Subject: Filter for half-inch compressed air lines

We supply valves and regulators to builders of packaging machines, and too many come back with rust and water in them. We want a compressed air filter with a bowl to go in the pipe ahead of them, 30,000 a year.

It hangs upright between two fittings in line, 70 mm apart face to face, with air flowing from left to right. They have G1/2 threads (ISO 228), 14 mm long, and washers 28 mm across. We have 80 mm front to back, 200 mm of height and 80 mm free below for service. The pipe is light, so keep it under 400 g.

The machines draw 2,000 l/min of free air at 6 bar. Lines reach 10 bar, and we test at 15. Stop dirt coarser than 50 µm. Expect 5 to 50 °C, mineral compressor oil and knocks from trolleys.

It should hold 50 cm³ of water, with the level visible from the front. Most lines are vented each evening, and the water should then leave by itself; the outlet must shut again before the line reaches 0.5 bar. Other lines run on, so one finger, with 30 N at most, must drain it under pressure. The water goes into soft tube of 6 mm bore. There is no electricity.

Operators change the filter element without tools. At 6 bar and above, no hand may be able to open the unit.

Works cost should stay under 9 euros. Our manufacturing partners cover sheet metal, welding, machining, casting, forging, plastics and rubber moulding, cold forming, springs, plating and painting, and buy catalogue parts.

## Design

**What 10 bar does to a bowl between two pipes**

The fittings leave 70 mm, so everything below the ports should fit within that width. A bowl sealed at 60 mm diameter does, and its end load governs the design: 2,827 mm² × 1 MPa = 2.8 kN, or 4.2 kN on test. The lock must carry this, yet open by hand once the line is vented.

**One chamber under the pipe**

A filter chamber with a separate sump behind it would keep the unit short. Two chambers of about 50 mm bore are over 100 mm deep, though, and we have 80. So the element hangs in the upper half of one bowl and water gathers below it.

Service room sets the element's length. With a 40 mm element, the bowl must drop 51 mm to clear the lowest piece of the stack. Twice the length would need 91 mm, more than the 80 available.

**A lock that pressure tightens**

A fine screw thread is the obvious joint. With a 2 mm pitch at 30.5 mm radius and friction of 0.15, it unscrews at 6 bar with 1,700 N × 0.0305 m × 0.14 = 7 N·m. A strong hand can do that.

Instead, eight lugs enter notches in the head, turn 20° and run 3 mm down ramps of about 15°. To open, they must climb against the pressure. At 6 bar this takes 23 N·m with friction of 0.15, and still 15 N·m with none. The lugs bear on eight ribs, each about 10 × 1.8 mm, with 20 MPa at 10 bar.

**A clear bowl that carries no lugs**

An aluminium bowl needs no guard, but it hides the water and would need a sight glass with its own seals. Clear polycarbonate shows the level directly. With a 3 mm wall its hoop stress is 1 MPa × 51.6 / (2 × 3) = 8.6 MPa. The floor is a half sphere, because a flat 3 mm floor would reach about 48 MPa.

Lugs would put notches into the polycarbonate, so they sit on a guard of glass-filled nylon. The bowl's shoulder rests in a 35° cone in the guard's rim, with the lugs just outside it. Pressure load therefore crosses only the rim, and the wall below is free for eight windows. A line on the front marks the highest water level.

**Spinning out drops, then filtering**

Air turns down round a ring boss in the head and meets twelve fins at 45°. They spin it, so drops strike the bowl and run down. A cone under the element keeps the swirl out of the sump. Air crosses the element inward and rises to the outlet. The throat there narrows to 14.5 mm, or 164 mm². At 2,000 l/min and 6 bar that means about 29 m/s.

The element is a bought tube of sintered polyethylene, 30 × 24 × 40 mm, rated 40 µm and weighing 6 g. Sintered bronze of that size would weigh about 60 g and use up the whole mass allowance. An M5 post carries the stack, and the cone is its hand nut.

**Draining without power**

A float drain needs no venting. But a 20 cm³ float lifts with 0.2 N, while a 3.8 mm valve at 10 bar holds shut with 11.3 N. It would need a pilot stage, which the cost aim does not favour.

Since most lines are vented nightly, a light spring holds a poppet 1.3 mm open at rest, and rising pressure shuts it. Shut, the spring gives 0.45 N on 11.3 mm², so it stays shut above some 0.04 MPa. Shutting it takes more, because the open gap at the lip is 15.5 mm² and most of the pressure is lost in the narrower orifice.

For draining under pressure, a side button drives a 25° cone under the stem. Its 2.7 mm stroke, less a 0.3 mm gap, lifts the poppet 0.96 mm. The orifice passes 4.9 mm² and the outlet about 11.5 mm², so only some 0.37 MPa stands behind the button. That gives 14 N; with the spring, seal drag and ramp, about 28 N holds it open.

**Making 30,000 a year**

The head is pressure die-cast in aluminium A380. Zinc would break the mass limit, and milling from bar would waste most of the metal. The casting has drafted cores and about 0.4 mm of stock on machined faces. Bore, seal groove and track are turned from the mouth, the notches and ramps are milled, and the ports are faced and tapped. Its pores are sealed with resin outside, then it is painted with the threads masked. It also has four shallow pockets for a wall bracket.

Bowl, guard, deflector, baffle and drain pieces are injection moulded, with threads formed in the mould. This serves the cost aim better than turned brass. It asks for draft, even walls and no seam across a sealing face. Post and poppet are cold-headed, because both are thin pins with a small head or collar. The poppet's nitrile seal is moulded and bonded on its head. Springs are coiled and the label is die-cut.

The element, three O-rings, the button's lip seal and the poppet's clip are bought.

**Putting it together**

1. Screw the post into the head with thread locker, and fit the bowl's O-ring.
2. Add the deflector with its O-ring, then the element, and screw on the baffle.
3. Put the spring on the poppet with its bonded seal, pass the stem through the drain seat and push on the clip.
4. Put button, lip seal and spring into the drain body, and weld in the gland.
5. Slide the bowl into the guard, push the drain body up through both, add its O-ring and tighten the seat to 1 N·m from inside.
6. Grease the lugs, lock the bowl group into the head, test, and apply the label.

**Against the brief**

- **Pipe fit:** met. Faces are 70 mm apart, with 14.5 mm of full G1/2 thread and room for the washers.
- **Size:** met. Depth is 68.6 mm over the raised arrow and height is 172.6 mm; service needs 51 mm below.
- **Mass:** met, 345 g.
- **Flow of 2,000 l/min:** to be tested for pressure loss.
- **Dirt:** met by the element's 40 µm rating.
- **10 bar, 15 on test:** to be tested. The bowl's wall sees 13 MPa at 15 bar. The head's skirt is the tight place: an estimated 130 MPa at sharp corners, against a yield near 160.
- **5 to 50 °C and mineral oil:** the materials suit both; to be tested under pressure at 50 °C. Synthetic oils, solvents and sunlight crack polycarbonate and must be kept away.
- **Knocks:** to be tested on the guard, and on the drain, which hangs 21.5 mm below it unshielded.
- **Water:** met, 64 cm³ up to the line. The front windows show the level once about 12 cm³ has gathered. About 2 cm³ stays below the valve's lip.
- **Emptying when vented, shut before 0.5 bar:** to be tested; about 0.4 bar keeps the poppet shut, but that it shuts by 0.5 bar isn't shown. At 0.5 bar the stem's 3.1 mm² gives only 0.16 N, while the spring rises from 0.07 to 0.45 N. The pull at part lift must be worked out, and the spring softened if it falls short. The 2 cm³ below the lip stays, and the buyer has yet to say whether it may.
- **One finger, 30 N:** to be tested; the estimate is 28 N with the tube open, which leaves little in hand.
- **6 mm tube:** met by the barb, 7 mm across.
- **Element change without tools:** met. The guard turns 20° by hand, and the baffle has a finger grip.
- **No opening by hand from 6 bar up:** to be tested; the estimate is 23 N·m with greased lugs, and about 15 N·m without friction. Below about 2 bar a strong hand could still turn it, so the line must be vented first. A warning at such low pressure is missed: before release, the bowl must also be made to let air out audibly while the lugs still hold. Opening lifts it 3 mm further into its O-ring, so the relief must lie in the wall below the seal. A recess there passes the 2 mm cord only after about 2 mm of lift, or 13 of the 20°, when some 3 mm of each lug is still on its rib. Whether that is early enough, and how to shape the recess so that it neither cuts the O-ring nor weakens the polycarbonate, must still be worked out and tried.
- **Cost:** not costed. It must be reckoned against the 9 euros, with latch and air relief, before release. The cast head, moulded threads and floatless drain serve it.

The steep ramps have a price. A guard left part-turned is drawn home by pressure only if its lugs are greased. Above a friction of about 0.25 it stays where it is. The lugs need grease at every service, and the guard must be turned to its stop. A safeguard against this is missed: before release, the guard must be given a latch that engages only at the stop and plainly shows when it has not, and this must be tried with dry lugs. It could rise into the notches that the lugs leave free, as the skirt has no strength to spare for new cuts; its guide, spring and release must still be worked out. The latch cannot keep pressure off a part-turned guard, so air may be let in only once it has engaged. The model does not yet have either this latch or the bowl's air relief.

design.py (build123d, millimetres) builds the pieces and their assembly, and ends with product, the parts list, where each made piece names the folder of its shop programs. Its other words: bodies: what moves as one, the first standing still; joins: how the copies of a body hold; joints: a tree, each at 0 in the pose drawn; after: joints that move first; holds_by: the pair that keeps a setting, or hand, or load; stops: copies that meet at the end of a range; springs: their two ends; order: each copy with the way it comes from, and how far; show: about six seconds of the product at work; stands: false if it is held, hung or bolted down; mounted: what a wall, door or bench holds; comes_out: pulls right out; yearly: how many are made in a year; spec: the ratings, loads, sizes and flows of such a product; turn: leaves its place by turning; lead: screwed in along its way.

FILE: design.py
"""Compressed air filter, 1/2 inch ports: twist-lock bowl in a guard, semi-automatic drain with push button."""
from functools import cache
from math import cos, degrees, radians, sin, sqrt, tan

from build123d import *


PLAY = 0.3  # between moulded pieces
GATE_SINK = 0.5  # a gated face stands back so far, as room for the gate's vestige
DRAFT, SHUT_OFF = 0.6, 3  # degrees, mouldings: on walls, and where steel shuts on steel
CAST_DRAFT, CORE_DRAFT, POCKET_DRAFT = 1.5, 2, 5  # degrees, die casting
STOCK = 0.4  # on the casting's machined faces

# Head; heights from the mouth of its skirt
HEAD_H, CROWN_D, HEAD_WALL, CAST_R = 54.6, 49, 3.5, 1
SKIRT_D, SKIRT_H, SHOULDER_SLOPE = 69.6, 27.5, 3
BEVEL_W, BEVEL_H = 1.2, 3
HEAD_DEPTH, FLAT_BLEND = 68, 23
PORT_FACES, BLOCK_DEPTH, BLOCK_H = 70, 33, 30.5
PORT_H = HEAD_H - 16
PORT_D, PORT_PITCH, PORT_THREAD = 20.955, 1.814, 14.5
PORT_DRILL, PORT_MOUTH = 19, 22.5
# The tap's tip passes the full thread by its lead; the inlet is drilled through, the outlet blind
PORT_TAP_DEPTH, PORT_DEPTHS = PORT_THREAD + 2.8 * PORT_PITCH, (20, 22.5)
POCKET_X, POCKET_W, POCKET_H, POCKET_DEPTH = 26.4, 12.8, 21.2, 4  # for a wall bracket
ARROW_L, ARROW_W, ARROW_RISE, ARROW_H = 9, 4.6, 0.6, 8.8
MARK, MARK_DEPTH = [(10.5, -11), (14.5, -11), (23, 0)], 2.4  # half the flow mark's outline
RING_D, RING_H, TUNNEL_W, THROAT_D = 26.4, 23.5, 25, 15  # ring boss and outlet tunnel
BOSS_D, BOSS_H, BOSS_LEAD = 9.4, 38.5, 5.8  # boss for the post
GUARD_BORE, SEAL_BORE, SEAL_BORE_H, LEAD_IN = 60.9, 60.3, 23.9, 0.4
GROOVE_D, GROOVE_W, GROOVE_H = 63.1, 2.7, 15  # for an O-ring 59 x 2
RECESS_D, RECESS_DEPTH, SOCKET_D, SOCKET_DEPTH = 22.4, 2.2, 20.2, 5.5  # take the deflector and its O-ring

# Bayonet: the greased lugs run down 15 degree ramps to their stops, so pressure draws them home
LUGS, TWIST, FALL = 8, 20, 3
TRACK_D, TRACK_FLOOR, TRACK_ROOF = 65, 6.2, 10.7  # a turned groove; its roof drives the lugs down the ramps
NOTCH_D, NOTCH_END_D = 65.1, 4
RAMP_D, RAMP_W, RAMP_FLANK, RIB_H = 64.9, 3.4, 15, 4.6  # the ribs are what the notches leave of a left-hand trapezoidal thread
LUG_ARC, LUG_T, LUG_PLAY, LUG_ROOT_R = 22.7, 4.2, 0.25, 0.8  # the lugs bear with 20 MPa at 10 bar
LUG_NOSE, LUG_LEAD, STOP_H = 1.2, 0.8, 9  # lead-ins at the nose, and the stop at the tail
RIM_H, LIFT = 10, FALL + 0.5  # the guard's rim over the skirt's mouth, and its rise to the end of the notches
BAYONET_LEAD, RIB_ANGLE = FALL * 360 / TWIST, 180 / LUGS  # the ribs lie clear of the skirt's flats
NOTCH_R = (NOTCH_D - NOTCH_END_D) / 2
NOTCH_ARC = TWIST - degrees(LUG_PLAY / NOTCH_R)
RAMP_FROM, RAMP_TO = 9, 82  # the thread's ends, in degrees from a notch's middle

# Guard; heights from its underside
GUARD_TOP_D, GUARD_FOOT_D, GUARD_H, GUARD_WALL, GUARD_R = 60.4, 58.4, 106.5, 2.5, 5
GUARD_FLAT_D, GUARD_DISH, GUARD_FLOOR, GUARD_FLOAT = 29, 1.3, 3.3, 0.5  # dished floor, clear of the drain's block
WINDOW_COLUMNS, WINDOW_ANGLE, WINDOW_W, WINDOWS = 4, 45, 13, [(26.5, 57), (67, 88)]
PARTING_H = GUARD_H - 3.7  # its mould parts through the lugs
LEVEL_H, LEVEL_ARC, LEVEL_W, LEVEL_DEPTH = 57.5, 40, 1, 0.15  # the line of the highest water level
KEY_W, KEY_H, KEY_R = 5, 3.5, 0.8  # the bowl's tabs in the guard's rim

# Bowl; heights from the end of its boss
BOWL_D, BOWL_WALL, SHOULDER_H = 54.6, 3, 99.5  # under 9 MPa of hoop stress at 10 bar
DOME_R, FLOOR_D, FLOOR_H, FLOOR_BOSS_D = 26, 26, 7, 23  # a half sphere, with a flat and a boss round the drain's hole
MOUTH_D, MOUTH_H, MOUTH_LEAD = 60, 10, 1.8
# Its shoulder lies in a cone in the guard's rim, whose inner edge is rounded to clear the shoulder's fillet
RIM_D, RIM_ANGLE, RIM_R, SHOULDER_R, FLARE_H = 59.4, 35, 2.2, 3, 8
FLOOR_SINK = 2.1  # with spigot and flange it makes a three-sided groove for an O-ring 16 x 1.5

# Filter stack
ELEMENT_D, ELEMENT_BORE, ELEMENT_L = 30, 24, 40
STACK_WALL, CENTRING_H, CENTRING_WALL = 2, 2.5, 1.3
DEFLECTOR_D, DEFLECTOR_H, DEFLECTOR_TOP = 36, 9.5, 2.5
SPIGOT_D, SPIGOT_BORE, SPIGOT_H, SPIGOT_ROOT_R, SPIGOT_MOUTH_R = 20, 16.4, 5, 1, 2
FINS, FIN_D, FIN_H, FIN_T, FIN_ANGLE = 12, 48, 6, 1.2, 45
BAFFLE_D, BAFFLE_TOP_D, BAFFLE_H, BAFFLE_CONE_H = 42.5, 33, 12, 3.5
HUB_D, HUB_RISE, HUB_THREAD = 10, 5, 12
WING_T, WING_H = 1.4, 6  # a finger grip under the baffle
POST_D, POST_PITCH, POST_SHANK = 5, 0.8, 4.4  # M5, ISO 261; the shank has the pitch diameter of class 6g
POST_IN_HEAD, POST_IN_BAFFLE, POST_THREAD, POST_CHAMFER = 8.5, 10, 14, 0.6
POST_DRILL, POST_TAP_DEPTH, POST_DRILL_DEPTH = 4.2, 11, 12.5
COLLAR_AF, COLLAR_H = 7, 3

# Drain body; heights from the tip of its barb
BODY_L, BODY_W, BODY_H, BODY_R, BUTTON_H = 19, 15, 14.2, 2.5, 13.6
TAIL_D, BARB_D, BARB_H, TIP_D, OUTLET_D = 6, 7, 3.2, 5.3, 4  # for a tube of 6 mm bore
NECK_D, NECK_H, CHAMBER_D, CHAMBER_H = 18.5, 28.5, 10.8, 21
NECK_SPIGOT_D = 16  # passes through the bowl's boss
NECK_KEY_SPAN, NECK_KEY_W = 23, 3  # two keys in the guard's floor aim the button and keep the body from unscrewing
BORE_D, BORE_END, BORE_RIBS, BORE_RIB_L = 11.4, -8, 4, 5.5  # the ribs carry the button's tail
WATERWAY_L, WATERWAY_W, WATERWAY_SPAN = 5.5, 2.6, 6.8
GLAND_D, GLAND_L, GLAND_T, GLAND_X = 12, 4.2, 1.2, 5.1  # a cup round the lip seal
GLAND_BEAD, GLAND_BEAD_L = 0.2, 0.6  # keeps the lip seal in
WELD_BEAD, WELD_L = 0.3, 1  # interference and length of the gland's ultrasonic shear joint

# Drain seat and poppet
SEAT_SHANK, SEAT_ROOT_R = 2, 0.8
SEAT_D, SEAT_PITCH, SEAT_THREAD = 12, 1, 12  # M12 x 1, ISO 261, tightened on the spigot's end to 1 Nm
FLANGE_AF, FLANGE_T, SEAT_BORE = 22, 3.5, 6.5
ORIFICE_D, LIP_H, LIP_R = 3.2, 1.3, 0.3  # the orifice is the narrowest place, so the pressure falls before the button's bore
GUIDES, GUIDE_T, GUIDE_TOP = 3, 1.3, -2
STEM_D, TIP_R, POPPET_LIFT, TIP_GAP = 2, 2, 1.5, 0.3
POPPET_D, POPPET_T, POPPET_R = 4, 1, 0.2  # its head
PAD_D, PAD_T, PAD_H, PAD_SQUEEZE = 5.6, 1.2, 4, 0.2  # nitrile, bonded all round the poppet's head
BRIM_D, BRIM_T, PILOT_D = 9, 1.5, 6.8  # the spring's seats
CLIP_GROOVE, CLIP_GROOVE_W, CLIP_D, CLIP_T = 1.5, 0.45, 4, 0.4  # DIN 6799

# Button; lengths from the filter's axis
BUTTON_D, BUTTON_TIP, STROKE = 7, 12.2, 2.7
WAIST_D, RAMP_ANGLE, BUTTON_COLLAR_D, BUTTON_COLLAR_T = 5.8, 25, 10.8, 1.1
LIP_SEAL_D, LIP_SEAL_H = 10, 2.1  # drags with about 2 N, and bears the scatter of a moulding
SPRING_HOLE, SPRING_HOLE_END = 3.6, 9.5

CORD, BOWL_CORD, BOWL_RING = 1.5, 2, 59  # O-rings: cords and bores

# Label, on the skirt's front flat
LABEL_W, LABEL_H, LABEL_T, LABEL_R, LABEL_AT = 24, 9.5, 0.1, 0.5, 19.8
FLAT_HALF = sqrt((SKIRT_D / 2 - FLAT_BLEND) ** 2 - (HEAD_DEPTH / 2 - FLAT_BLEND) ** 2)

# Heights in the product
BOWL_Z = NECK_H
GUARD_Z = BOWL_Z + SHOULDER_H - GUARD_H
HEAD_Z = BOWL_Z + SHOULDER_H - RIM_H
PORT_Z = HEAD_Z + PORT_H
DEFLECTOR_Z = HEAD_Z + RING_H - DEFLECTOR_H
ELEMENT_Z = HEAD_Z + RING_H - DEFLECTOR_TOP - ELEMENT_L
POST_Z = ELEMENT_Z + HUB_RISE - POST_IN_BAFFLE
POST_L = HEAD_Z + BOSS_H + POST_IN_HEAD - POST_Z
SEAT_Z = BOWL_Z + FLOOR_H
LIP_Z = SEAT_Z + FLANGE_T + LIP_H
POPPET_Z = LIP_Z - PAD_SQUEEZE + POPPET_LIFT  # vented, so the drain stands open
TIP_RISE = TIP_R * (1 / cos(radians(RAMP_ANGLE)) - 1)  # the round tip meets the ramp this far above the waist
STEM_L = LIP_Z - PAD_SQUEEZE - BUTTON_H - WAIST_D / 2 - TIP_RISE - TIP_GAP
RAMP_LIFT = STROKE * tan(radians(RAMP_ANGLE)) - TIP_GAP  # of the shut poppet

# The poppet's spring gives 0.07 to 0.45 N, so the drain shuts and opens near 0.04 MPa; its coils strain what is too coarse for the orifice
POPPET_SPRING = {"wire": 0.5, "outer": 8.1, "active_coils": 5, "free_length": 6.9,
                 "fitted_length": LIP_H - PAD_SQUEEZE + POPPET_LIFT + PAD_H}
# The button's spring gives 4 to 5 N
BUTTON_SPRING = {"wire": 0.4, "outer": 3.2, "active_coils": 26, "free_length": 27.5,
                 "fitted_length": SPRING_HOLE_END - BORE_END}

STANDING = (Align.CENTER, Align.CENTER, Align.MIN)


def lean(length, angle=DRAFT):
    return length * tan(radians(angle))


def half_section(*corners):
    """An outline to revolve about Z; a corner is (r, z) or (r, z, fillet radius)."""
    with BuildSketch(Plane.XZ) as outline:
        Polygon(*[corner[:2] for corner in corners], align=None)
        for r, z, radius in (corner for corner in corners if len(corner) == 3):
            fillet(outline.vertices().sort_by_distance((r, z, 0))[0], radius)
    return outline.sketch


def ramp_height(angle):
    """Of a ramp over the skirt's mouth, so many degrees from the middle of its notch."""
    return RIB_H - (angle - RIB_ANGLE) * FALL / TWIST


def on_flank(r):
    """A point of a ramp's section; it falls toward the axis, which centres the guard and holds its rim in."""
    return r, -lean(RAMP_D / 2 - r, RAMP_FLANK)


def along_ramp(section, first, last):
    """A section swept down a ramp from the first angle to the last."""
    path = Edge.make_helix(BAYONET_LEAD, ramp_height(first) - ramp_height(last), NOTCH_R, lefthand=True)
    return Location((0, 0, ramp_height(last)), (0, 0, last)) * Solid.sweep(Plane.XZ * section.face(), path, is_frenet=True)


PORT_PLANES = [Plane((side * PORT_FACES / 2, 0, PORT_H), x_dir=(0, 0, 1), z_dir=(side, 0, 0)) for side in (-1, 1)]


@cache
def head_outside():
    """The casting's outer form: skirt, crown and port blocks."""
    skirt_r = SKIRT_D / 2
    with BuildPart() as blocks:
        with BuildSketch(Plane.XZ), Locations((0, PORT_H)):
            Rectangle(PORT_FACES + 4 * STOCK, BLOCK_H)
        extrude(amount=BLOCK_DEPTH / 2, taper=CAST_DRAFT)
        fillet([edge for edge in blocks.edges() if edge.center().Y < -1], CAST_R)
        with BuildSketch(Plane.XZ.offset(BLOCK_DEPTH / 2)), Locations((-POCKET_X, PORT_H), (POCKET_X, PORT_H)):
            RectangleRounded(POCKET_W, POCKET_H, 1.2)
        extrude(amount=-POCKET_DEPTH, taper=POCKET_DRAFT, mode=Mode.SUBTRACT)
        fillet(blocks.faces().filter_by(Plane.XZ).group_by(Axis.Y)[1].edges(), 0.8)
        mirror(about=Plane.XZ)
    with BuildPart() as outside:
        with BuildSketch(Plane.XY.offset(-STOCK)) as plan:
            Circle(skirt_r)
            Rectangle(2 * SKIRT_D, HEAD_DEPTH, mode=Mode.INTERSECT)
            fillet([corner for corner in plan.vertices() if abs(corner.Y) > 1], FLAT_BLEND)
        extrude(amount=HEAD_H)
        revolve(half_section((0, -STOCK), (skirt_r - BEVEL_W, -STOCK), (skirt_r - BEVEL_W, 0), (skirt_r + BEVEL_W, 2 * BEVEL_H),
                             (skirt_r + BEVEL_W, SKIRT_H), (0, SKIRT_H + lean(skirt_r, SHOULDER_SLOPE))), mode=Mode.INTERSECT)
        fillet(outside.edges().filter_by_position(Axis.Z, SKIRT_H, SKIRT_H + 0.5), CAST_R)
        revolve(half_section((0, BEVEL_H), (CROWN_D / 2, BEVEL_H), (CROWN_D / 2, HEAD_H, CAST_R), (0, HEAD_H)))
        fillet([edge for edge in outside.edges().filter_by(GeomType.CIRCLE)
                if abs(edge.radius - CROWN_D / 2) < 0.01 and edge.center().Z < PORT_H], CAST_R)
        add(blocks.part)
        # raised arrow: the way to lock
        tip, barb, shaft = ARROW_L / 2, ARROW_W / 2, ARROW_W / 4
        with BuildSketch(Plane.XZ.offset(HEAD_DEPTH / 2 - 0.1)), Locations((0, ARROW_H)):
            Polygon((-tip, -shaft), (0.5, -shaft), (0.5, -barb), (tip, 0), (0.5, barb), (0.5, shaft), (-tip, shaft))
        extrude(amount=ARROW_RISE + 0.1, taper=15)
        # sunk flow mark, which also cores out the metal over the outlet tunnel
        with BuildSketch(Plane.XY.offset(HEAD_H)) as mark:
            Polygon(*MARK, *[(x, -y) for x, y in MARK[-2::-1]], align=None)
            fillet(mark.vertices(), 1.5)
        extrude(amount=-MARK_DEPTH, taper=2 * POCKET_DRAFT, mode=Mode.SUBTRACT)
        fillet(outside.faces().filter_by(Plane.XY).sort_by(Axis.Z)[-2].edges(), 0.8)
    return outside.part


@cache
def head_core():
    """The room in the casting: the inlet side lies round the ring boss, the outlet side within it."""
    ceiling, roof, ring_end = SKIRT_H - HEAD_WALL, HEAD_H - HEAD_WALL, RING_H - STOCK
    mouth_r, crown_r, well_r = SEAL_BORE / 2 + 0.1, CROWN_D / 2 - HEAD_WALL, SOCKET_D / 2 - STOCK
    slope, pin_r = lean(roof - ring_end, CORE_DRAFT), (POST_DRILL - STOCK) / 2
    with BuildPart() as core:
        revolve(half_section((RING_D / 2, ring_end), (crown_r, ring_end), (crown_r - slope, roof), (RING_D / 2 + slope, roof)))
        with BuildSketch(Plane.YZ) as tunnel, Locations((0, PORT_H - TUNNEL_W / 2)):
            Trapezoid(TUNNEL_W + 1, HEAD_H / 2 + 1, 90 + CORE_DRAFT, align=(Align.CENTER, Align.MIN))
            fillet(tunnel.vertices().group_by(Axis.Y)[0], TUNNEL_W / 2 - 1)
        extrude(amount=CROWN_D / 2, mode=Mode.SUBTRACT)
        fillet(core.edges().filter_by_position(Axis.Z, ceiling, HEAD_H), 0.8)
        revolve(half_section((0, -STOCK), (mouth_r, -STOCK), (mouth_r - lean(ceiling, CORE_DRAFT), ceiling, CAST_R),
                             (crown_r - 1, ceiling), (crown_r - 1, ring_end), (0, ring_end)))
        revolve(half_section((0, ring_end), (well_r, ring_end), (well_r - slope, roof, CAST_R),
                             (BOSS_D / 2 + lean(roof - BOSS_H, CORE_DRAFT), roof, CAST_R), (BOSS_D / 2, BOSS_H),
                             (BOSS_LEAD / 2, BOSS_H), (pin_r, BOSS_H + 1.2),
                             (pin_r - lean(POST_IN_HEAD, 3.5), BOSS_H + POST_IN_HEAD), (0, BOSS_H + POST_IN_HEAD + 0.5)))
    return core.part


@cache
def port_core(side):
    """The cored inlet (-1) or outlet (1); the outlet's throat runs on into the ring boss."""
    mouth_r, floor = PORT_DRILL / 2 - STOCK / 2, STOCK - PORT_DEPTHS[side > 0]
    with BuildPart() as core:
        revolve(half_section((0, 1), (0, floor), (mouth_r - lean(1 - floor, CORE_DRAFT), floor), (mouth_r, 1)))
        if side > 0:
            with BuildSketch(Plane.XY.offset(floor)):
                Circle(THROAT_D / 2)
            extrude(amount=BOSS_D / 2 + 0.6 - PORT_FACES / 2 - floor, taper=CORE_DRAFT)
    return PORT_PLANES[side > 0] * core.part


def head_casting():
    with BuildPart() as casting:
        add(head_outside())
        for core in (head_core(), port_core(-1), port_core(1)):
            add(core, mode=Mode.SUBTRACT)
    return casting.part


# Turned contours (r, height) of the skirt's bore and of the ring boss
SKIRT_CONTOUR = [(GUARD_BORE / 2 + LEAD_IN, 0), (GUARD_BORE / 2, LEAD_IN), (GUARD_BORE / 2, RIM_H + LIFT + PLAY),
                 (SEAL_BORE / 2, GROOVE_H - LEAD_IN), (SEAL_BORE / 2, SEAL_BORE_H)]
RING_CONTOUR = [(RECESS_D / 2 + lean(LEAD_IN, 30), RING_H), (RECESS_D / 2, RING_H + LEAD_IN), (RECESS_D / 2, RING_H + RECESS_DEPTH),
                (SOCKET_D / 2, RING_H + RECESS_DEPTH), (SOCKET_D / 2, RING_H + SOCKET_DEPTH)]


def make_head():
    bore_r, fall = on_flank(SEAL_BORE / 2)
    with BuildSketch() as groove:
        Polygon((bore_r, fall), (RAMP_D / 2, 0), (RAMP_D / 2, RAMP_W), (bore_r, RAMP_W - fall), align=None)
    ramp = along_ramp(groove.sketch, RAMP_FROM, RAMP_TO)
    with BuildPart() as head:
        add(head_casting())
        Box(PORT_FACES, 2 * SKIRT_D, 2 * HEAD_H, align=STANDING, mode=Mode.INTERSECT)  # mouth and ports are faced
        # bores, the end of the ring boss, and the groove of the bowl's O-ring
        revolve(half_section((0, 0), *SKIRT_CONTOUR, (RING_D / 2 + 1, SEAL_BORE_H), (RING_D / 2 + 1, RING_H),
                             *RING_CONTOUR, (0, RING_H + SOCKET_DEPTH)), mode=Mode.SUBTRACT)
        with Locations((0, 0, GROOVE_H)):
            Cylinder(GROOVE_D / 2, GROOVE_W, align=STANDING, mode=Mode.SUBTRACT)
        # bayonet: the track, the entry notches, and the ramps on the ribs between them
        with Locations((0, 0, TRACK_FLOOR)):
            Cylinder(TRACK_D / 2, TRACK_ROOF - TRACK_FLOOR, align=STANDING, mode=Mode.SUBTRACT)
        with BuildSketch(), PolarLocations(0, LUGS):
            SlotArc(Edge.make_circle(NOTCH_R, start_angle=-NOTCH_ARC / 2, end_angle=NOTCH_ARC / 2), NOTCH_END_D)
        extrude(amount=RIM_H + LIFT, mode=Mode.SUBTRACT)
        with PolarLocations(0, LUGS):
            add(ramp, mode=Mode.SUBTRACT)
        # thread for the post
        with Locations(Plane((0, 0, BOSS_H), z_dir=(0, 0, -1))):
            CounterBoreHole(POST_DRILL / 2, POST_D / 2, POST_TAP_DEPTH, POST_DRILL_DEPTH)
        with Locations((0, 0, BOSS_H + POST_DRILL_DEPTH)):
            Cone(POST_DRILL / 2, 0, lean(POST_DRILL / 2, 20), align=STANDING, mode=Mode.SUBTRACT)
        # ports
        for face, depth in zip(PORT_PLANES, PORT_DEPTHS):
            with Locations(face):
                CounterSinkHole(PORT_D / 2, PORT_MOUTH / 2, PORT_TAP_DEPTH, 90)
                Hole(PORT_DRILL / 2, depth)
    return head.part


def make_label():
    """Lies on the skirt's flat and follows its blends; the origin is the middle of its back."""
    wrap = (LABEL_W / 2 - FLAT_HALF) / FLAT_BLEND
    end = (FLAT_HALF + FLAT_BLEND * sin(wrap), FLAT_BLEND * (1 - cos(wrap)))
    with BuildPart() as label:
        with BuildSketch(), Locations((0, FLAT_BLEND)):
            SlotCenterToCenter(2 * FLAT_HALF, 2 * (FLAT_BLEND + LABEL_T))
            SlotCenterToCenter(2 * FLAT_HALF, 2 * FLAT_BLEND, mode=Mode.SUBTRACT)
        extrude(amount=LABEL_H, both=True)
        with BuildSketch(Plane.XZ):
            RectangleRounded(2 * end[0], LABEL_H, LABEL_R)
        extrude(amount=2 * end[1], both=True, mode=Mode.INTERSECT)
    return label.part


def guard_form(top_wall=0, foot_wall=0):
    """The guard as a solid cup; less its walls, the room within it."""
    top_r = GUARD_TOP_D / 2 - top_wall
    rim = [(top_r, GUARD_H)] if top_wall else [(top_r, PARTING_H), (top_r - lean(GUARD_H - PARTING_H), GUARD_H)]
    with BuildPart() as form:
        revolve(half_section((0, foot_wall), (GUARD_FLAT_D / 2, foot_wall, 40),
                             (GUARD_FOOT_D / 2 - foot_wall, foot_wall + GUARD_DISH, GUARD_R - foot_wall),
                             *rim, (0, GUARD_H)))
    return form.part


def window_column():
    with BuildPart() as column:
        with BuildSketch(Plane.YZ.offset(GUARD_TOP_D / 2 + 1)):
            for low, high in WINDOWS:
                with Locations((0, (low + high) / 2)):
                    RectangleRounded(WINDOW_W, high - low, 0.6)
        extrude(amount=-2 * GUARD_FLOOR, taper=2)
    return column.part


def guard_lug():
    """A lug as it lies locked in the head: a pointed nose, a body that fits the ramp, and a round stop in the end of the notch."""
    tail, nose = TWIST - NOTCH_ARC / 2, TWIST - NOTCH_ARC / 2 + LUG_ARC
    wall_r, stop_r = GUARD_TOP_D / 2 - lean(RIM_H), NOTCH_END_D / 2 - LUG_PLAY
    tip_r, foot, parting = TRACK_D / 2 - LUG_PLAY, RIM_H - STOP_H, RIM_H + PARTING_H - GUARD_H
    with BuildSketch() as section:
        Polygon((wall_r - 1, -2 * LUG_ROOT_R), (wall_r, -2 * LUG_ROOT_R), on_flank(wall_r), on_flank(tip_r), (tip_r, LUG_T), (wall_r - 1, LUG_T), align=None)
        fillet(section.vertices().sort_by_distance((wall_r, 0, 0))[0], LUG_ROOT_R)
    with BuildPart() as stop:
        revolve(half_section((0, foot), (stop_r - lean(parting - foot), foot, 0.5), (stop_r, parting),
                             (stop_r - lean(RIM_H - parting), RIM_H - LUG_NOSE), (stop_r - LUG_NOSE, RIM_H), (0, RIM_H)))
    with BuildPart() as lug:
        add(along_ramp(section.sketch, tail, nose))
        with BuildSketch(Plane.XZ.rotated((0, 0, nose))), Locations((tip_r - LUG_NOSE, ramp_height(nose) + LUG_T / 2)):
            Rectangle(GUARD_WALL, LUG_T - 2 * LUG_LEAD, align=(Align.MAX, Align.CENTER))
        extrude(amount=NOTCH_R / 2, taper=-45, mode=Mode.INTERSECT)
        split(bisect_by=Plane.XY.offset(RIM_H), keep=Keep.BOTTOM)
        with PolarLocations(NOTCH_R, 1, start_angle=tail):
            add(stop.part, rotation=(0, 0, 180))
    return lug.part


def make_guard():
    lug = Location((0, 0, GUARD_H - RIM_H)) * guard_lug()
    with BuildPart() as guard:
        add(guard_form())
        with PolarLocations(0, LUGS):
            add(lug)
        add(guard_form(GUARD_WALL, GUARD_FLOOR), mode=Mode.SUBTRACT)
        revolve(half_section((0, GUARD_H - lean(RIM_D / 2, RIM_ANGLE)), (RIM_D / 2, GUARD_H), (0, GUARD_H)), mode=Mode.SUBTRACT)
        fillet(guard.edges(Select.LAST).filter_by(GeomType.CIRCLE).sort_by(Axis.Z)[0], RIM_R)
        # hole and keyways for the drain body's neck
        with BuildSketch():
            Circle(NECK_D / 2 + PLAY)
            RectangleRounded(NECK_KEY_SPAN + 2 * PLAY, NECK_KEY_W + 2 * PLAY, 0.8, rotation=-WINDOW_ANGLE)
        extrude(amount=GUARD_FLOOR, mode=Mode.SUBTRACT)
        with PolarLocations(0, WINDOW_COLUMNS):
            add(window_column(), mode=Mode.SUBTRACT)
        # the level line, on the front
        level_r = (GUARD_FOOT_D + (GUARD_TOP_D - GUARD_FOOT_D) * LEVEL_H / PARTING_H) / 2
        groove = half_section((level_r - LEVEL_DEPTH, LEVEL_H), *[(level_r + LEVEL_DEPTH, LEVEL_H + side * LEVEL_W) for side in (-1, 1)])
        revolve(groove.rotate(Axis.Z, -90 - WINDOW_ANGLE - LEVEL_ARC / 2), revolution_arc=LEVEL_ARC, mode=Mode.SUBTRACT)
        # notches for the bowl's tabs
        with BuildSketch(Plane.XZ) as notch, Locations((0, GUARD_H)):
            Trapezoid(KEY_W + 2 * PLAY, KEY_H + PLAY, 93, align=(Align.CENTER, Align.MAX))
            fillet(notch.vertices().group_by(Axis.Y)[0], KEY_R)
        extrude(amount=GUARD_TOP_D, both=True, mode=Mode.SUBTRACT)
    return guard.part


DOME_H = FLOOR_H + sqrt((DOME_R - BOWL_WALL) ** 2 - (FLOOR_D / 2) ** 2)  # of the dome's centre


def bowl_room():
    top, spigot_r, dome_r = SHOULDER_H + MOUTH_H, NECK_SPIGOT_D / 2, DOME_R - BOWL_WALL
    hole_r, wall_r, mouth_r = spigot_r + PLAY / 2, BOWL_D / 2 - BOWL_WALL, MOUTH_D / 2 - BOWL_WALL
    with BuildPart() as room:
        with Locations((0, 0, DOME_H)):
            Sphere(dome_r, arc_size2=0, align=None)
        split(bisect_by=Plane.XY.offset(FLOOR_H))
        revolve(half_section((0, 0), (hole_r, 0), (hole_r - lean(FLOOR_H), FLOOR_H - FLOOR_SINK + PLAY / 4),
                             (spigot_r + FLOOR_SINK, FLOOR_H), (0, FLOOR_H)))
        revolve(half_section((0, DOME_H), (dome_r, DOME_H), (wall_r, SHOULDER_H, 5),
                             (mouth_r, SHOULDER_H + FLARE_H, 5), (mouth_r + lean(MOUTH_H), top), (0, top)))
    return room.part


MOUTH_AT = SHOULDER_H + lean((MOUTH_D - RIM_D) / 2, RIM_ANGLE)  # where the shoulder's cone runs out


def make_bowl():
    top, lip_r = SHOULDER_H + MOUTH_H, MOUTH_D / 2 - lean(MOUTH_H - MOUTH_LEAD)
    with BuildPart() as bowl:
        with Locations((0, 0, DOME_H)):
            Sphere(DOME_R, arc_size2=0, align=None)
        split(bisect_by=Plane.XY.offset(1))
        Cone(FLOOR_BOSS_D / 2, FLOOR_BOSS_D / 2 + lean(FLOOR_H, 3), FLOOR_H, align=STANDING)
        fillet(bowl.edges(Select.NEW), SHOULDER_R)
        revolve(half_section((0, DOME_H), (DOME_R, DOME_H), (BOWL_D / 2, SHOULDER_H - lean((RIM_D - BOWL_D) / 2, RIM_ANGLE), SHOULDER_R),
                             (MOUTH_D / 2, MOUTH_AT), (lip_r, top - MOUTH_LEAD), (lip_r - lean(MOUTH_LEAD, 20), top), (0, top)))
        # two tabs under the shoulder
        with BuildSketch(Plane.XY.offset(MOUTH_AT)), GridLocations(0, BOWL_D, 1, 2):
            Rectangle(KEY_W, 2 * GUARD_WALL - PLAY)
        extrude(amount=-KEY_H, taper=3)
        add(bowl_room(), mode=Mode.SUBTRACT)
    return bowl.part


def centring_ring(z, way):
    """Section of the ring that stands up (1) or down (-1) from height z into the element's bore."""
    outer, end = (ELEMENT_BORE - PLAY) / 2, z + way * CENTRING_H
    inner, slope = outer - CENTRING_WALL, lean(CENTRING_H, 3)
    return half_section((inner, z), (outer, z), (outer - slope, end), (inner + slope, end))


FIN_RUN, FIN_LAND = lean(FIN_H, FIN_ANGLE), FIN_T / cos(radians(FIN_ANGLE))


def make_deflector():
    """Its fins spin the incoming air; they don't overlap in plan, so it leaves a straight-pull mould."""
    rim_r, under, top = DEFLECTOR_D / 2, DEFLECTOR_H - DEFLECTOR_TOP, DEFLECTOR_H + SPIGOT_H
    with BuildPart() as fin:
        with BuildSketch(Plane.YZ.offset(rim_r - STACK_WALL + PLAY)):
            Polygon((FIN_RUN, 0), (FIN_RUN + FIN_LAND, 0), (FIN_LAND, FIN_H), (0, FIN_H), align=(Align.CENTER, Align.MIN))
        extrude(amount=rim_r, dir=(1, 0, 0))
        Cone(FIN_D / 2, FIN_D / 2 - lean(FIN_H), FIN_H, align=STANDING, mode=Mode.INTERSECT)
    with BuildPart() as deflector:
        revolve(half_section(
            (rim_r - STACK_WALL, 0), (rim_r, 0), (rim_r - lean(DEFLECTOR_H), DEFLECTOR_H, 2.5), (SPIGOT_D / 2, DEFLECTOR_H, SPIGOT_ROOT_R),
            (SPIGOT_D / 2 - lean(SPIGOT_H - 1), top - 1), (SPIGOT_D / 2 - LEAD_IN, top), (SPIGOT_BORE / 2, top),
            (SPIGOT_BORE / 2 + lean(top - under), under, SPIGOT_MOUTH_R), (rim_r - STACK_WALL - lean(under), under, 0.6)))
        revolve(centring_ring(under, -1))
        with PolarLocations(0, FINS):
            add(fin.part)
    return deflector.part


def make_element():
    """The spare cartridge as sold: a porous tube of sintered polyethylene, 40 micron."""
    with BuildPart() as element:
        Cylinder(ELEMENT_D / 2, ELEMENT_L, align=STANDING)
        Hole(ELEMENT_BORE / 2)
    return element.part


def make_baffle():
    """The nut of the filter stack; its cone keeps the swirl out of the sump."""
    rim_r, top_r, hub_r = BAFFLE_D / 2, BAFFLE_TOP_D / 2, HUB_D / 2
    under, hub_top, slope = BAFFLE_H - STACK_WALL, BAFFLE_H + HUB_RISE, lean(BAFFLE_H)
    hole_end = hub_top - HUB_THREAD
    with BuildPart() as baffle:
        revolve(half_section(
            (0, hole_end - STACK_WALL), (hub_r - slope, hole_end - STACK_WALL, 2), (hub_r, under, 0.6),
            (top_r - STACK_WALL, under, 0.6), (top_r - STACK_WALL + slope, BAFFLE_CONE_H - 1.2, 3), (rim_r - STACK_WALL, 0),
            (rim_r, 0), (rim_r, 1.2), (top_r + slope, BAFFLE_CONE_H, 1), (top_r, BAFFLE_H, 1), (hub_r + slope, BAFFLE_H, 0.6),
            (hub_r, hub_top), (POST_D / 2 + POST_PITCH, hub_top), (POST_D / 2, hub_top - POST_PITCH), (POST_D / 2, hole_end), (0, hole_end)))
        revolve(centring_ring(BAFFLE_H, 1))
        with BuildSketch(Plane.XY.offset(under)), PolarLocations(hub_r - STACK_WALL / 2, 2):
            Rectangle(top_r - hub_r, WING_T, align=(Align.MIN, Align.CENTER))
        extrude(amount=-WING_H, taper=DRAFT)
    return baffle.part


def make_post():
    shoulder = POST_L - POST_IN_HEAD
    with BuildPart() as post:
        Cylinder(POST_SHANK / 2, POST_L, align=STANDING)
        Cylinder(POST_D / 2, POST_THREAD, align=STANDING)
        with Locations((0, 0, shoulder + POST_PITCH)):
            Cylinder(POST_D / 2, POST_IN_HEAD - POST_PITCH, align=STANDING)
        with BuildSketch(Plane.XY.offset(shoulder)):
            RegularPolygon(COLLAR_AF / 2, 6, major_radius=False)
        extrude(amount=-COLLAR_H)
        ends = post.edges().sort_by(Axis.Z)
        chamfer([ends[0], ends[-1]], POST_CHAMFER)
    return post.part


@cache
def drain_outside():
    under, top, keyed = BUTTON_H - BODY_H / 2, GUARD_Z - GUARD_FLOAT, GUARD_Z + GUARD_FLOOR
    neck_r, spigot_r = NECK_D / 2, NECK_SPIGOT_D / 2
    with BuildPart() as outside:
        with BuildSketch(Plane.XZ), Locations((0, under)):
            Rectangle(BODY_L, top - under, align=(Align.CENTER, Align.MIN))
        extrude(amount=BODY_W / 2, taper=DRAFT)
        fillet(outside.edges().group_by(Axis.Y)[0].filter_by(Axis.X).sort_by(Axis.Z)[0], BODY_R)
        fillet([edge for edge in outside.edges() if abs(edge.center().X) > 1 and edge.center().Y < -1], 0.4)
        mirror(about=Plane.XZ)
        revolve(half_section((0, 0), (TIP_D / 2, 0), (BARB_D / 2, BARB_H), (TAIL_D / 2, BARB_H + 0.6),
                             (TAIL_D / 2, under + PLAY, 1), (BODY_W / 2 - BODY_R, under + PLAY), (0, BUTTON_H)))
        # neck, spigot and keys; the left key is shorter, for the gate on its end
        revolve(half_section((0, top - PLAY), (neck_r, top - PLAY), (neck_r, NECK_H), (spigot_r, NECK_H),
                             (spigot_r - lean(FLOOR_H), SEAT_Z), (0, SEAT_Z)))
        with BuildSketch(Plane.XY.offset(top)), Locations((GATE_SINK / 2, 0)):
            RectangleRounded(NECK_KEY_SPAN - GATE_SINK, NECK_KEY_W, 0.5)
        extrude(amount=keyed - top)
    return outside.part


NECK_THREAD_END = SEAT_Z - SEAT_THREAD - 1.5 * SEAT_PITCH
BUTTON_AXIS = Location((0, 0, BUTTON_H), (0, 90, 0))


def button_bore():
    bore_r, seat_r = BORE_D / 2, GLAND_D / 2
    with BuildPart() as bore:
        revolve(half_section((0, BORE_END), (bore_r - lean(GLAND_X - BORE_END), BORE_END), (bore_r, GLAND_X),
                             (seat_r - lean(GLAND_L - WELD_L), GLAND_X), (seat_r, GLAND_X + GLAND_L - WELD_L),
                             (seat_r, BODY_L / 2), (0, BODY_L / 2)))
        with BuildSketch(Plane.XY.offset(BORE_END)), PolarLocations(WAIST_D / 2 + PLAY / 4, BORE_RIBS):
            Rectangle(bore_r, GUIDE_T, align=(Align.MIN, Align.CENTER))
        extrude(amount=BORE_RIB_L, taper=DRAFT, mode=Mode.SUBTRACT)
    return BUTTON_AXIS * bore.part


def make_drain_body():
    with BuildPart() as body:
        add(drain_outside())
        with Locations((0, 0, SEAT_Z)):
            CounterSinkHole(SEAT_D / 2, SEAT_D / 2 + SEAT_ROOT_R, SEAT_Z - NECK_THREAD_END, 90)
            Hole(CHAMBER_D / 2, SEAT_Z - CHAMBER_H)
        # guide for the poppet's stem, with a waterway on each side
        with BuildSketch(Plane.XY.offset(CHAMBER_H)):
            Circle((STEM_D + PLAY) / 2)
            with GridLocations(0, WATERWAY_SPAN, 1, 2):
                SlotOverall(WATERWAY_L, WATERWAY_W)
        extrude(amount=BUTTON_H - CHAMBER_H, taper=DRAFT, mode=Mode.SUBTRACT)
        Cone(OUTLET_D / 2, OUTLET_D / 2 - lean(BUTTON_H), BUTTON_H, align=STANDING, mode=Mode.SUBTRACT)
        add(button_bore(), mode=Mode.SUBTRACT)
    return body.part


def make_drain_seat():
    """The origin is under its flange. The poppet shuts on its lip; its ribs guide the stem and stop the clip."""
    bore_r, orifice_r, thread_r, end, lead = SEAT_BORE / 2, ORIFICE_D / 2, SEAT_D / 2, -SEAT_THREAD, SEAT_PITCH / 2
    with BuildPart() as seat:
        with BuildSketch():
            RegularPolygon(FLANGE_AF / 2, 6, major_radius=False, rotation=30)
            Circle(thread_r, mode=Mode.SUBTRACT)
        extrude(amount=FLANGE_T, taper=DRAFT)
        revolve(half_section(
            (bore_r, end), (thread_r - lead, end), (thread_r, end + lead), (thread_r, 0, SEAT_ROOT_R), (thread_r + 1, 0),
            (thread_r + 1, FLANGE_T), (PILOT_D / 2, FLANGE_T), (PILOT_D / 2, FLANGE_T + LIP_H / 2),
            (orifice_r + 2 * LIP_R, FLANGE_T + LIP_H - LIP_R), (orifice_r, FLANGE_T + LIP_H - LIP_R), (orifice_r, FLANGE_T),
            (bore_r - lean(SEAT_THREAD), FLANGE_T / 2)))
        with Locations((0, 0, FLANGE_T + LIP_H - LIP_R)):
            Torus(orifice_r + LIP_R, LIP_R)
        with BuildSketch(Plane.XY.offset(FLANGE_T)), PolarLocations((STEM_D + PLAY) / 2 - lean(FLANGE_T - GUIDE_TOP), GUIDES, start_angle=180):
            Rectangle(bore_r, GUIDE_T, align=(Align.MIN, Align.CENTER))
        extrude(amount=end - FLANGE_T, taper=DRAFT)
        # the ribs stand back under the orifice
        with BuildSketch(Plane.XY.offset(FLANGE_T)):
            Circle(orifice_r)
        extrude(amount=GUIDE_TOP - FLANGE_T, taper=SHUT_OFF, mode=Mode.SUBTRACT)
    return seat.part


CLIP_Z = SEAT_Z - SEAT_THREAD - CLIP_T
TIP_H = TIP_R - sqrt(TIP_R ** 2 - (STEM_D / 2) ** 2)


@cache
def make_poppet():
    """A headed pin with a domed tip; the origin is in the face of its seal."""
    with BuildPart() as poppet:
        with Locations((0, 0, TIP_R - STEM_L)):
            Sphere(TIP_R)
        split(bisect_by=Plane.XY.offset(TIP_H - STEM_L), keep=Keep.BOTTOM)
        extrude(poppet.faces().sort_by(Axis.Z)[-1], amount=STEM_L - TIP_H + PAD_T)
        with Locations((0, 0, PAD_T)):
            Cylinder(POPPET_D / 2, POPPET_T, align=STANDING)
        fillet(poppet.edges().filter_by(GeomType.CIRCLE).filter_by_position(Axis.Z, 0, PAD_H), POPPET_R)
        with BuildSketch(Plane.XY.offset(CLIP_Z - POPPET_Z)):
            Circle(STEM_D)
            Circle(CLIP_GROOVE / 2, mode=Mode.SUBTRACT)
        extrude(amount=CLIP_GROOVE_W, mode=Mode.SUBTRACT)
    return poppet.part


def make_poppet_seal():
    """It encloses the poppet's head, so the flow can't strip it and nothing leaks behind it."""
    top, pilot_at = PAD_H + BRIM_T, PAD_H - LIP_H / 2
    with BuildPart() as seal:
        revolve(half_section((0, 0), (PAD_D / 2, 0, LIP_R), (PAD_D / 2 + lean(pilot_at, 3), pilot_at - PLAY), (PILOT_D / 2, pilot_at),
                             (PILOT_D / 2, PAD_H), (BRIM_D / 2, PAD_H), (BRIM_D / 2, top, 0.5), (0, top)))
        add(make_poppet(), mode=Mode.SUBTRACT)
    return seal.part


COLLAR_X = GLAND_X - BUTTON_COLLAR_T


def make_button():
    """Along Z, from the foot of its ramp; the cone lifts the poppet whichever way the button is turned."""
    waist_r, collar_r, shank_r, tail = WAIST_D / 2, BUTTON_COLLAR_D / 2, BUTTON_D / 2, BORE_END + STROKE
    with BuildPart() as button:
        revolve(half_section(
            (SPRING_HOLE / 2 + lean(SPRING_HOLE_END - tail), tail), (waist_r + lean(tail), tail), (waist_r, 0),
            (waist_r + lean(COLLAR_X, RAMP_ANGLE), COLLAR_X), (collar_r, COLLAR_X), (collar_r, GLAND_X), (shank_r, GLAND_X, 0.3),
            (shank_r - lean(BUTTON_TIP - GLAND_X), BUTTON_TIP - 0.3, 1), (0, BUTTON_TIP),
            (0, SPRING_HOLE_END), (SPRING_HOLE / 2, SPRING_HOLE_END)))
        # a flat on the collar for the gate
        split(bisect_by=Plane.YZ.offset(collar_r - GATE_SINK), keep=Keep.BOTTOM)
    return button.part


def tube(outer, bore, length):
    with BuildPart() as ring:
        Cylinder(outer / 2, length, align=STANDING)
        Hole(bore / 2)
    return ring.part


def make_button_gland():
    """The lip seal lies in it and runs on the button's shank; its inner end stops the button's collar."""
    outer, bead_r, seal_r, hole_r = GLAND_D / 2, (GLAND_D + WELD_BEAD) / 2, LIP_SEAL_D / 2, (BUTTON_D + PLAY / 2) / 2
    pilot, floor = GLAND_L - WELD_L, GLAND_L - GLAND_T
    with BuildPart() as gland:
        revolve(half_section((seal_r - GLAND_BEAD, 0), (outer - lean(pilot), 0), (outer, pilot), (bead_r, pilot), (bead_r, GLAND_L),
                             (hole_r, GLAND_L), (hole_r, floor), (seal_r, floor), (seal_r, GLAND_BEAD_L + GLAND_BEAD),
                             (seal_r - GLAND_BEAD, GLAND_BEAD_L)))
    return gland.part


def make_spring(sizes):
    return tube(sizes["outer"], sizes["outer"] - 2 * sizes["wire"], sizes["fitted_length"])


def make_o_ring(bore, cord=CORD):
    # drawn round, so its squeeze shows as overlap
    with BuildPart() as ring:
        Torus((bore + cord) / 2, cord / 2)
    return ring.part


def make_lip_seal():
    """U-ring; its lips open toward -Z, and stand out by their preload."""
    inner, outer, half, lip, preload = BUTTON_D / 2, LIP_SEAL_D / 2, LIP_SEAL_H / 2, 0.45, 0.2
    with BuildPart() as seal:
        revolve(half_section((inner + 0.1, half), (inner - preload, -half), (inner - preload + lip, -half), ((inner + outer) / 2, half / 3),
                             (outer + preload - lip, -half), (outer + preload, -half), (outer - 0.1, half)))
    return seal.part


def make_clip():
    with BuildPart() as clip:
        with BuildSketch():
            Circle(CLIP_D / 2)
            Circle(CLIP_GROOVE / 2, mode=Mode.SUBTRACT)
            Rectangle(CLIP_D, 0.8 * CLIP_GROOVE, align=(Align.MIN, Align.CENTER), mode=Mode.SUBTRACT)
        extrude(amount=CLIP_T)
    return clip.part

if __name__ == "__main__":
    assembly = Compound(children=[
        Location((0, 0, HEAD_Z)) * make_head(),  # Head-1
        Location((0, -HEAD_DEPTH / 2, HEAD_Z + LABEL_AT)) * make_label(),  # Label-1
        Location((0, 0, POST_Z)) * make_post(),  # Post-1
        Location((0, 0, DEFLECTOR_Z)) * make_deflector(),  # Deflector-1
        Location((0, 0, HEAD_Z + RING_H + RECESS_DEPTH / 2)) * make_o_ring(SPIGOT_D),  # Deflector O-ring-1
        Location((0, 0, ELEMENT_Z)) * make_element(),  # Filter element-1
        Location((0, 0, ELEMENT_Z - BAFFLE_H)) * make_baffle(),  # Baffle-1
        Location((0, 0, HEAD_Z + GROOVE_H + GROOVE_W / 2)) * make_o_ring(BOWL_RING, BOWL_CORD),  # Bowl O-ring-1
        Location((0, 0, BOWL_Z), (0, 0, WINDOW_ANGLE)) * make_bowl(),  # Bowl-1
        Location((0, 0, GUARD_Z), (0, 0, WINDOW_ANGLE)) * make_guard(),  # Guard-1
        Location((0, 0, SEAT_Z)) * make_drain_seat(),  # Drain seat-1
        Location((0, 0, SEAT_Z - FLOOR_SINK * (1 - sqrt(0.5)))) * make_o_ring(NECK_SPIGOT_D),  # Seat O-ring-1
        Location((0, 0, POPPET_Z)) * make_poppet(),  # Poppet-1
        Location((0, 0, POPPET_Z)) * make_poppet_seal(),  # Poppet seal-1
        Location((0, 0, SEAT_Z + FLANGE_T)) * make_spring(POPPET_SPRING),  # Poppet spring-1
        Location((0, 0, CLIP_Z)) * make_clip(),  # Poppet clip-1
        Location((0, 0, 0)) * make_drain_body(),  # Drain body-1
        BUTTON_AXIS * make_button(),  # Button-1
        BUTTON_AXIS * Location((0, 0, GLAND_X + GLAND_L - GLAND_T - LIP_SEAL_H / 2)) * make_lip_seal(),  # Button seal-1
        BUTTON_AXIS * Location((0, 0, BORE_END)) * make_spring(BUTTON_SPRING),  # Button spring-1
        BUTTON_AXIS * Location((0, 0, GLAND_X)) * make_button_gland(),  # Button gland-1
    ])


def thread(male, d, pitch, start, end):
    return {"male": male, "d": d, "pitch": pitch, "from": [0, 0, start], "to": [0, 0, end]}


UP, DOWN, RIGHT = [0, 0, 1], [0, 0, -1], [1, 0, 0]
DROP = 56  # until the bowl clears the baffle

product = {
    "name": "Compressed air filter with bowl",
    "yearly": 30000,
    "pieces": {
        "Head": {"folder": "head", "material": "aluminium A380", "finish": "#deddd8 paint",
                 "threads": [thread(False, POST_D, POST_PITCH, BOSS_H, BOSS_H + POST_TAP_DEPTH)]},
        "Label": {"folder": "label", "material": "PET", "finish": "#d0d2d4 plastic"},
        "Post": {"folder": "post", "material": "cold-heading steel C10C", "finish": "zinc steel",
                 "threads": [thread(True, POST_D, POST_PITCH, 0, POST_THREAD),
                             thread(True, POST_D, POST_PITCH, POST_L - POST_IN_HEAD + POST_PITCH, POST_L)]},
        "Deflector": {"folder": "deflector", "material": "acetal (POM)", "finish": "black plastic"},
        "Baffle": {"folder": "baffle", "material": "acetal (POM)", "finish": "black plastic",
                   "threads": [thread(False, POST_D, POST_PITCH, BAFFLE_H + HUB_RISE, BAFFLE_H + HUB_RISE - HUB_THREAD)]},
        "Bowl": {"folder": "bowl", "material": "PC", "finish": "clear"},
        "Guard": {"folder": "guard", "material": "PA6-GF30", "finish": "#c4c3bf plastic"},
        "Drain seat": {"folder": "drain_seat", "material": "acetal (POM)", "finish": "black plastic",
                       "threads": [thread(True, SEAT_D, SEAT_PITCH, -SEAT_THREAD, -SEAT_SHANK)]},
        "Drain body": {"folder": "drain_body", "material": "acetal (POM)", "finish": "#8b8b87 plastic",
                       "threads": [thread(False, SEAT_D, SEAT_PITCH, SEAT_Z, NECK_THREAD_END)]},
        "Poppet": {"folder": "poppet", "material": "brass C260", "finish": "brass"},
        "Poppet seal": {"folder": "poppet_seal", "material": "rubber NBR", "finish": "black rubber"},
        "Button": {"folder": "button", "material": "acetal (POM)", "finish": "#b2b1ad plastic"},
        "Button gland": {"folder": "button_gland", "material": "acetal (POM)", "finish": "#555553 plastic"},
        "Poppet spring": {"folder": "poppet_spring", "material": "stainless steel 304", "finish": "stainless steel"},
        "Button spring": {"folder": "button_spring", "material": "stainless steel 304", "finish": "stainless steel"},
        "Filter element": {"bought": "porous sintered polyethylene filter element 30 x 24 x 40, 40 micron",
                           "material": "HDPE", "finish": "white plastic", "grams": 6},
        "Bowl O-ring": {"bought": "ORING 59x2", "material": "rubber NBR"},
        "Deflector O-ring": {"bought": "ORING 20x1.5", "material": "rubber NBR"},
        "Seat O-ring": {"bought": "ORING 16x1.5", "material": "rubber NBR"},
        "Button seal": {"bought": "pneumatic lip seal, U-ring 7 x 10 x 2.1", "material": "rubber NBR", "finish": "black rubber", "grams": 0.07},
        "Poppet clip": {"bought": "DIN6799 1.5", "material": "stainless spring steel 301", "finish": "stainless steel"},
    },
    "bodies": {
        "head": ["Head-1", "Post-1", "Bowl O-ring-1", "Deflector-1", "Deflector O-ring-1", "Filter element-1", "Baffle-1"],
        "bowl": ["Guard-1", "Bowl-1", "Drain seat-1", "Seat O-ring-1", "Drain body-1", "Button gland-1", "Poppet spring-1", "Button spring-1"],
        "poppet": ["Poppet-1", "Poppet seal-1", "Poppet clip-1"],
        "button": ["Button-1", "Button seal-1"],
    },
    "joins": [
        ["Label-1", "Head-1", "glue"],  # self-adhesive
        ["Post-1", "Head-1", "glue"],  # the thread carries it, and the glue is thread locker
        ["Button gland-1", "Drain body-1", "weld"],  # ultrasonic
        ["Poppet seal-1", "Poppet-1", "overmould"],
    ],
    "joints": [
        {"name": "lock", "type": "turn-slide", "on": "head", "moves": "bowl", "at": [0, 0, HEAD_Z + RIB_H], "axis": DOWN,
         "range": {"slide": [-LIFT, DROP], "turn": [0, TWIST]}, "after": {"lock.slide": -FALL, "lock.turn": TWIST},
         "comes_out": True, "holds_by": ["Bowl O-ring-1", "Bowl-1"]},
        {"name": "poppet", "type": "slide", "on": "bowl", "moves": "poppet", "at": [0, 0, SEAT_Z + GUIDE_TOP], "axis": UP,
         "range": [-POPPET_LIFT, 0], "holds_by": "load"},
        {"name": "button", "type": "slide", "on": "bowl", "moves": "button", "at": [0, 0, BUTTON_H], "axis": [-1, 0, 0], "range": [0, STROKE]},
    ],
    "stops": [
        {"joint": "lock.slide", "at": -LIFT, "between": ["Guard-1", "Head-1"]},
        {"joint": "poppet", "at": 0, "between": ["Poppet clip-1", "Drain seat-1"]},
        {"joint": "poppet", "at": -POPPET_LIFT, "between": ["Poppet seal-1", "Drain seat-1"]},
        {"joint": "button", "at": 0, "between": ["Button-1", "Button gland-1"]},
        {"joint": "button", "at": STROKE, "between": ["Button-1", "Drain body-1"]},
    ],
    "springs": [
        {"copy": "Poppet spring-1", "from": ["bowl", [0, 0, SEAT_Z + FLANGE_T]], "to": ["poppet", [0, 0, POPPET_Z + PAD_H]]},
        {"copy": "Button spring-1", "from": ["bowl", [BORE_END, 0, BUTTON_H]], "to": ["button", [SPRING_HOLE_END, 0, BUTTON_H]]},
    ],
    "order": [
        {"put": ["Head-1"]},
        {"put": ["Post-1"], "from": DOWN, "travel": 60},
        {"put": ["Bowl O-ring-1"], "from": DOWN, "travel": 50},
        {"group": "deflector", "steps": [{"put": ["Deflector-1"]}, {"put": ["Deflector O-ring-1"], "from": UP, "travel": 10}]},
        {"put": ["@deflector"], "from": DOWN, "travel": 60},
        {"put": ["Filter element-1"], "from": DOWN, "travel": 50},
        {"put": ["Baffle-1"], "from": DOWN, "travel": 20},
        {"group": "valve", "steps": [
            {"put": ["Poppet-1"]},
            {"put": ["Poppet seal-1"], "from": UP, "travel": 10},  # moulded on
            {"put": ["Poppet spring-1"], "from": DOWN, "travel": 30},
            {"put": ["Drain seat-1"], "from": DOWN, "travel": 30},
            {"put": ["Poppet clip-1"], "from": [-1, 0, 0], "travel": 15}]},
        {"group": "drain", "steps": [
            {"group": "plunger", "steps": [
                {"put": ["Button-1"]},
                {"put": ["Button seal-1"], "from": RIGHT, "travel": 15},
                {"put": ["Button spring-1"], "from": [-1, 0, 0], "travel": 20}]},
            {"put": ["Drain body-1"]},
            {"put": ["@plunger"], "from": RIGHT, "travel": 25},
            {"put": ["Button gland-1"], "from": RIGHT, "travel": 10}]},
        {"group": "bowl", "steps": [
            {"put": ["Bowl-1"]},
            {"put": ["Guard-1"], "from": DOWN, "travel": 120},
            {"put": ["@drain"], "from": DOWN, "travel": 25},
            {"put": ["Seat O-ring-1"], "from": UP, "travel": 110},
            {"put": ["@valve"], "from": UP, "travel": 130}]},  # with a torque driver, through the bowl's mouth
        {"put": ["@bowl"], "path": [[0, 0, FALL], [0, 0, -DROP]], "lead": -BAYONET_LEAD, "at": [0, 0, HEAD_Z]},
        {"put": ["Label-1"], "from": [0, -1, 0], "travel": 10},
    ],
    "show": [
        {"move": {"poppet": -POPPET_LIFT}, "seconds": 0.4},  # pressure shuts the drain
        {"move": {"button": STROKE, "poppet": RAMP_LIFT - POPPET_LIFT}, "seconds": 0.5},  # the ramp lifts the poppet
        {"move": {"button": 0, "poppet": -POPPET_LIFT}, "seconds": 0.5},
        {"move": {"poppet": 0}, "seconds": 0.3},  # vented
        {"move": {"lock.turn": TWIST, "lock.slide": -FALL}, "seconds": 1},  # the lugs climb their ramps
        {"move": {"lock.slide": DROP}, "seconds": 1.2},  # the element is open for service
        {"move": {"lock.slide": -FALL}, "seconds": 1},
        {"move": {"lock.turn": 0, "lock.slide": 0}, "seconds": 1},
    ],
    "stands": False,
    "mounted": ["Head-1"],
    "spec": {
        "size": [PORT_FACES, HEAD_DEPTH + ARROW_RISE, HEAD_Z + HEAD_H],
        "grams": 345,
        "mates": [["Head-1", "G1/2 port", [side * PORT_FACES / 2, 0, PORT_Z], [side, 0, 0]] for side in (-1, 1)],
        "loads": [{"in": "Bowl-1", "bar": 10}, {"in": "Head-1", "bar": 10}, {"joint": "button", "newtons": 30},
                  {"on": "Bowl-1", "newtons": 2830, "way": DOWN}],  # 10 bar on the seal's circle, carried by the lugs
        "flows": [
            {"of": "air", "bar": 10, "in": [-30, 0, PORT_Z], "out": [30, 0, PORT_Z], "open": {"poppet": -POPPET_LIFT}, "bore": 12},
            {"of": "water", "bar": 10, "in": [0, 0, SEAT_Z + 15], "out": [0, 0, 1], "open": {"poppet": 0}, "shut": {"poppet": -POPPET_LIFT}, "bore": 2},
            {"of": "water", "bar": 10, "in": [0, 0, SEAT_Z + 15], "out": [0, 0, 1],
             "open": {"button": STROKE, "poppet": RAMP_LIFT - POPPET_LIFT}, "shut": {"poppet": -POPPET_LIFT}, "bore": 2},
        ],
    },
}
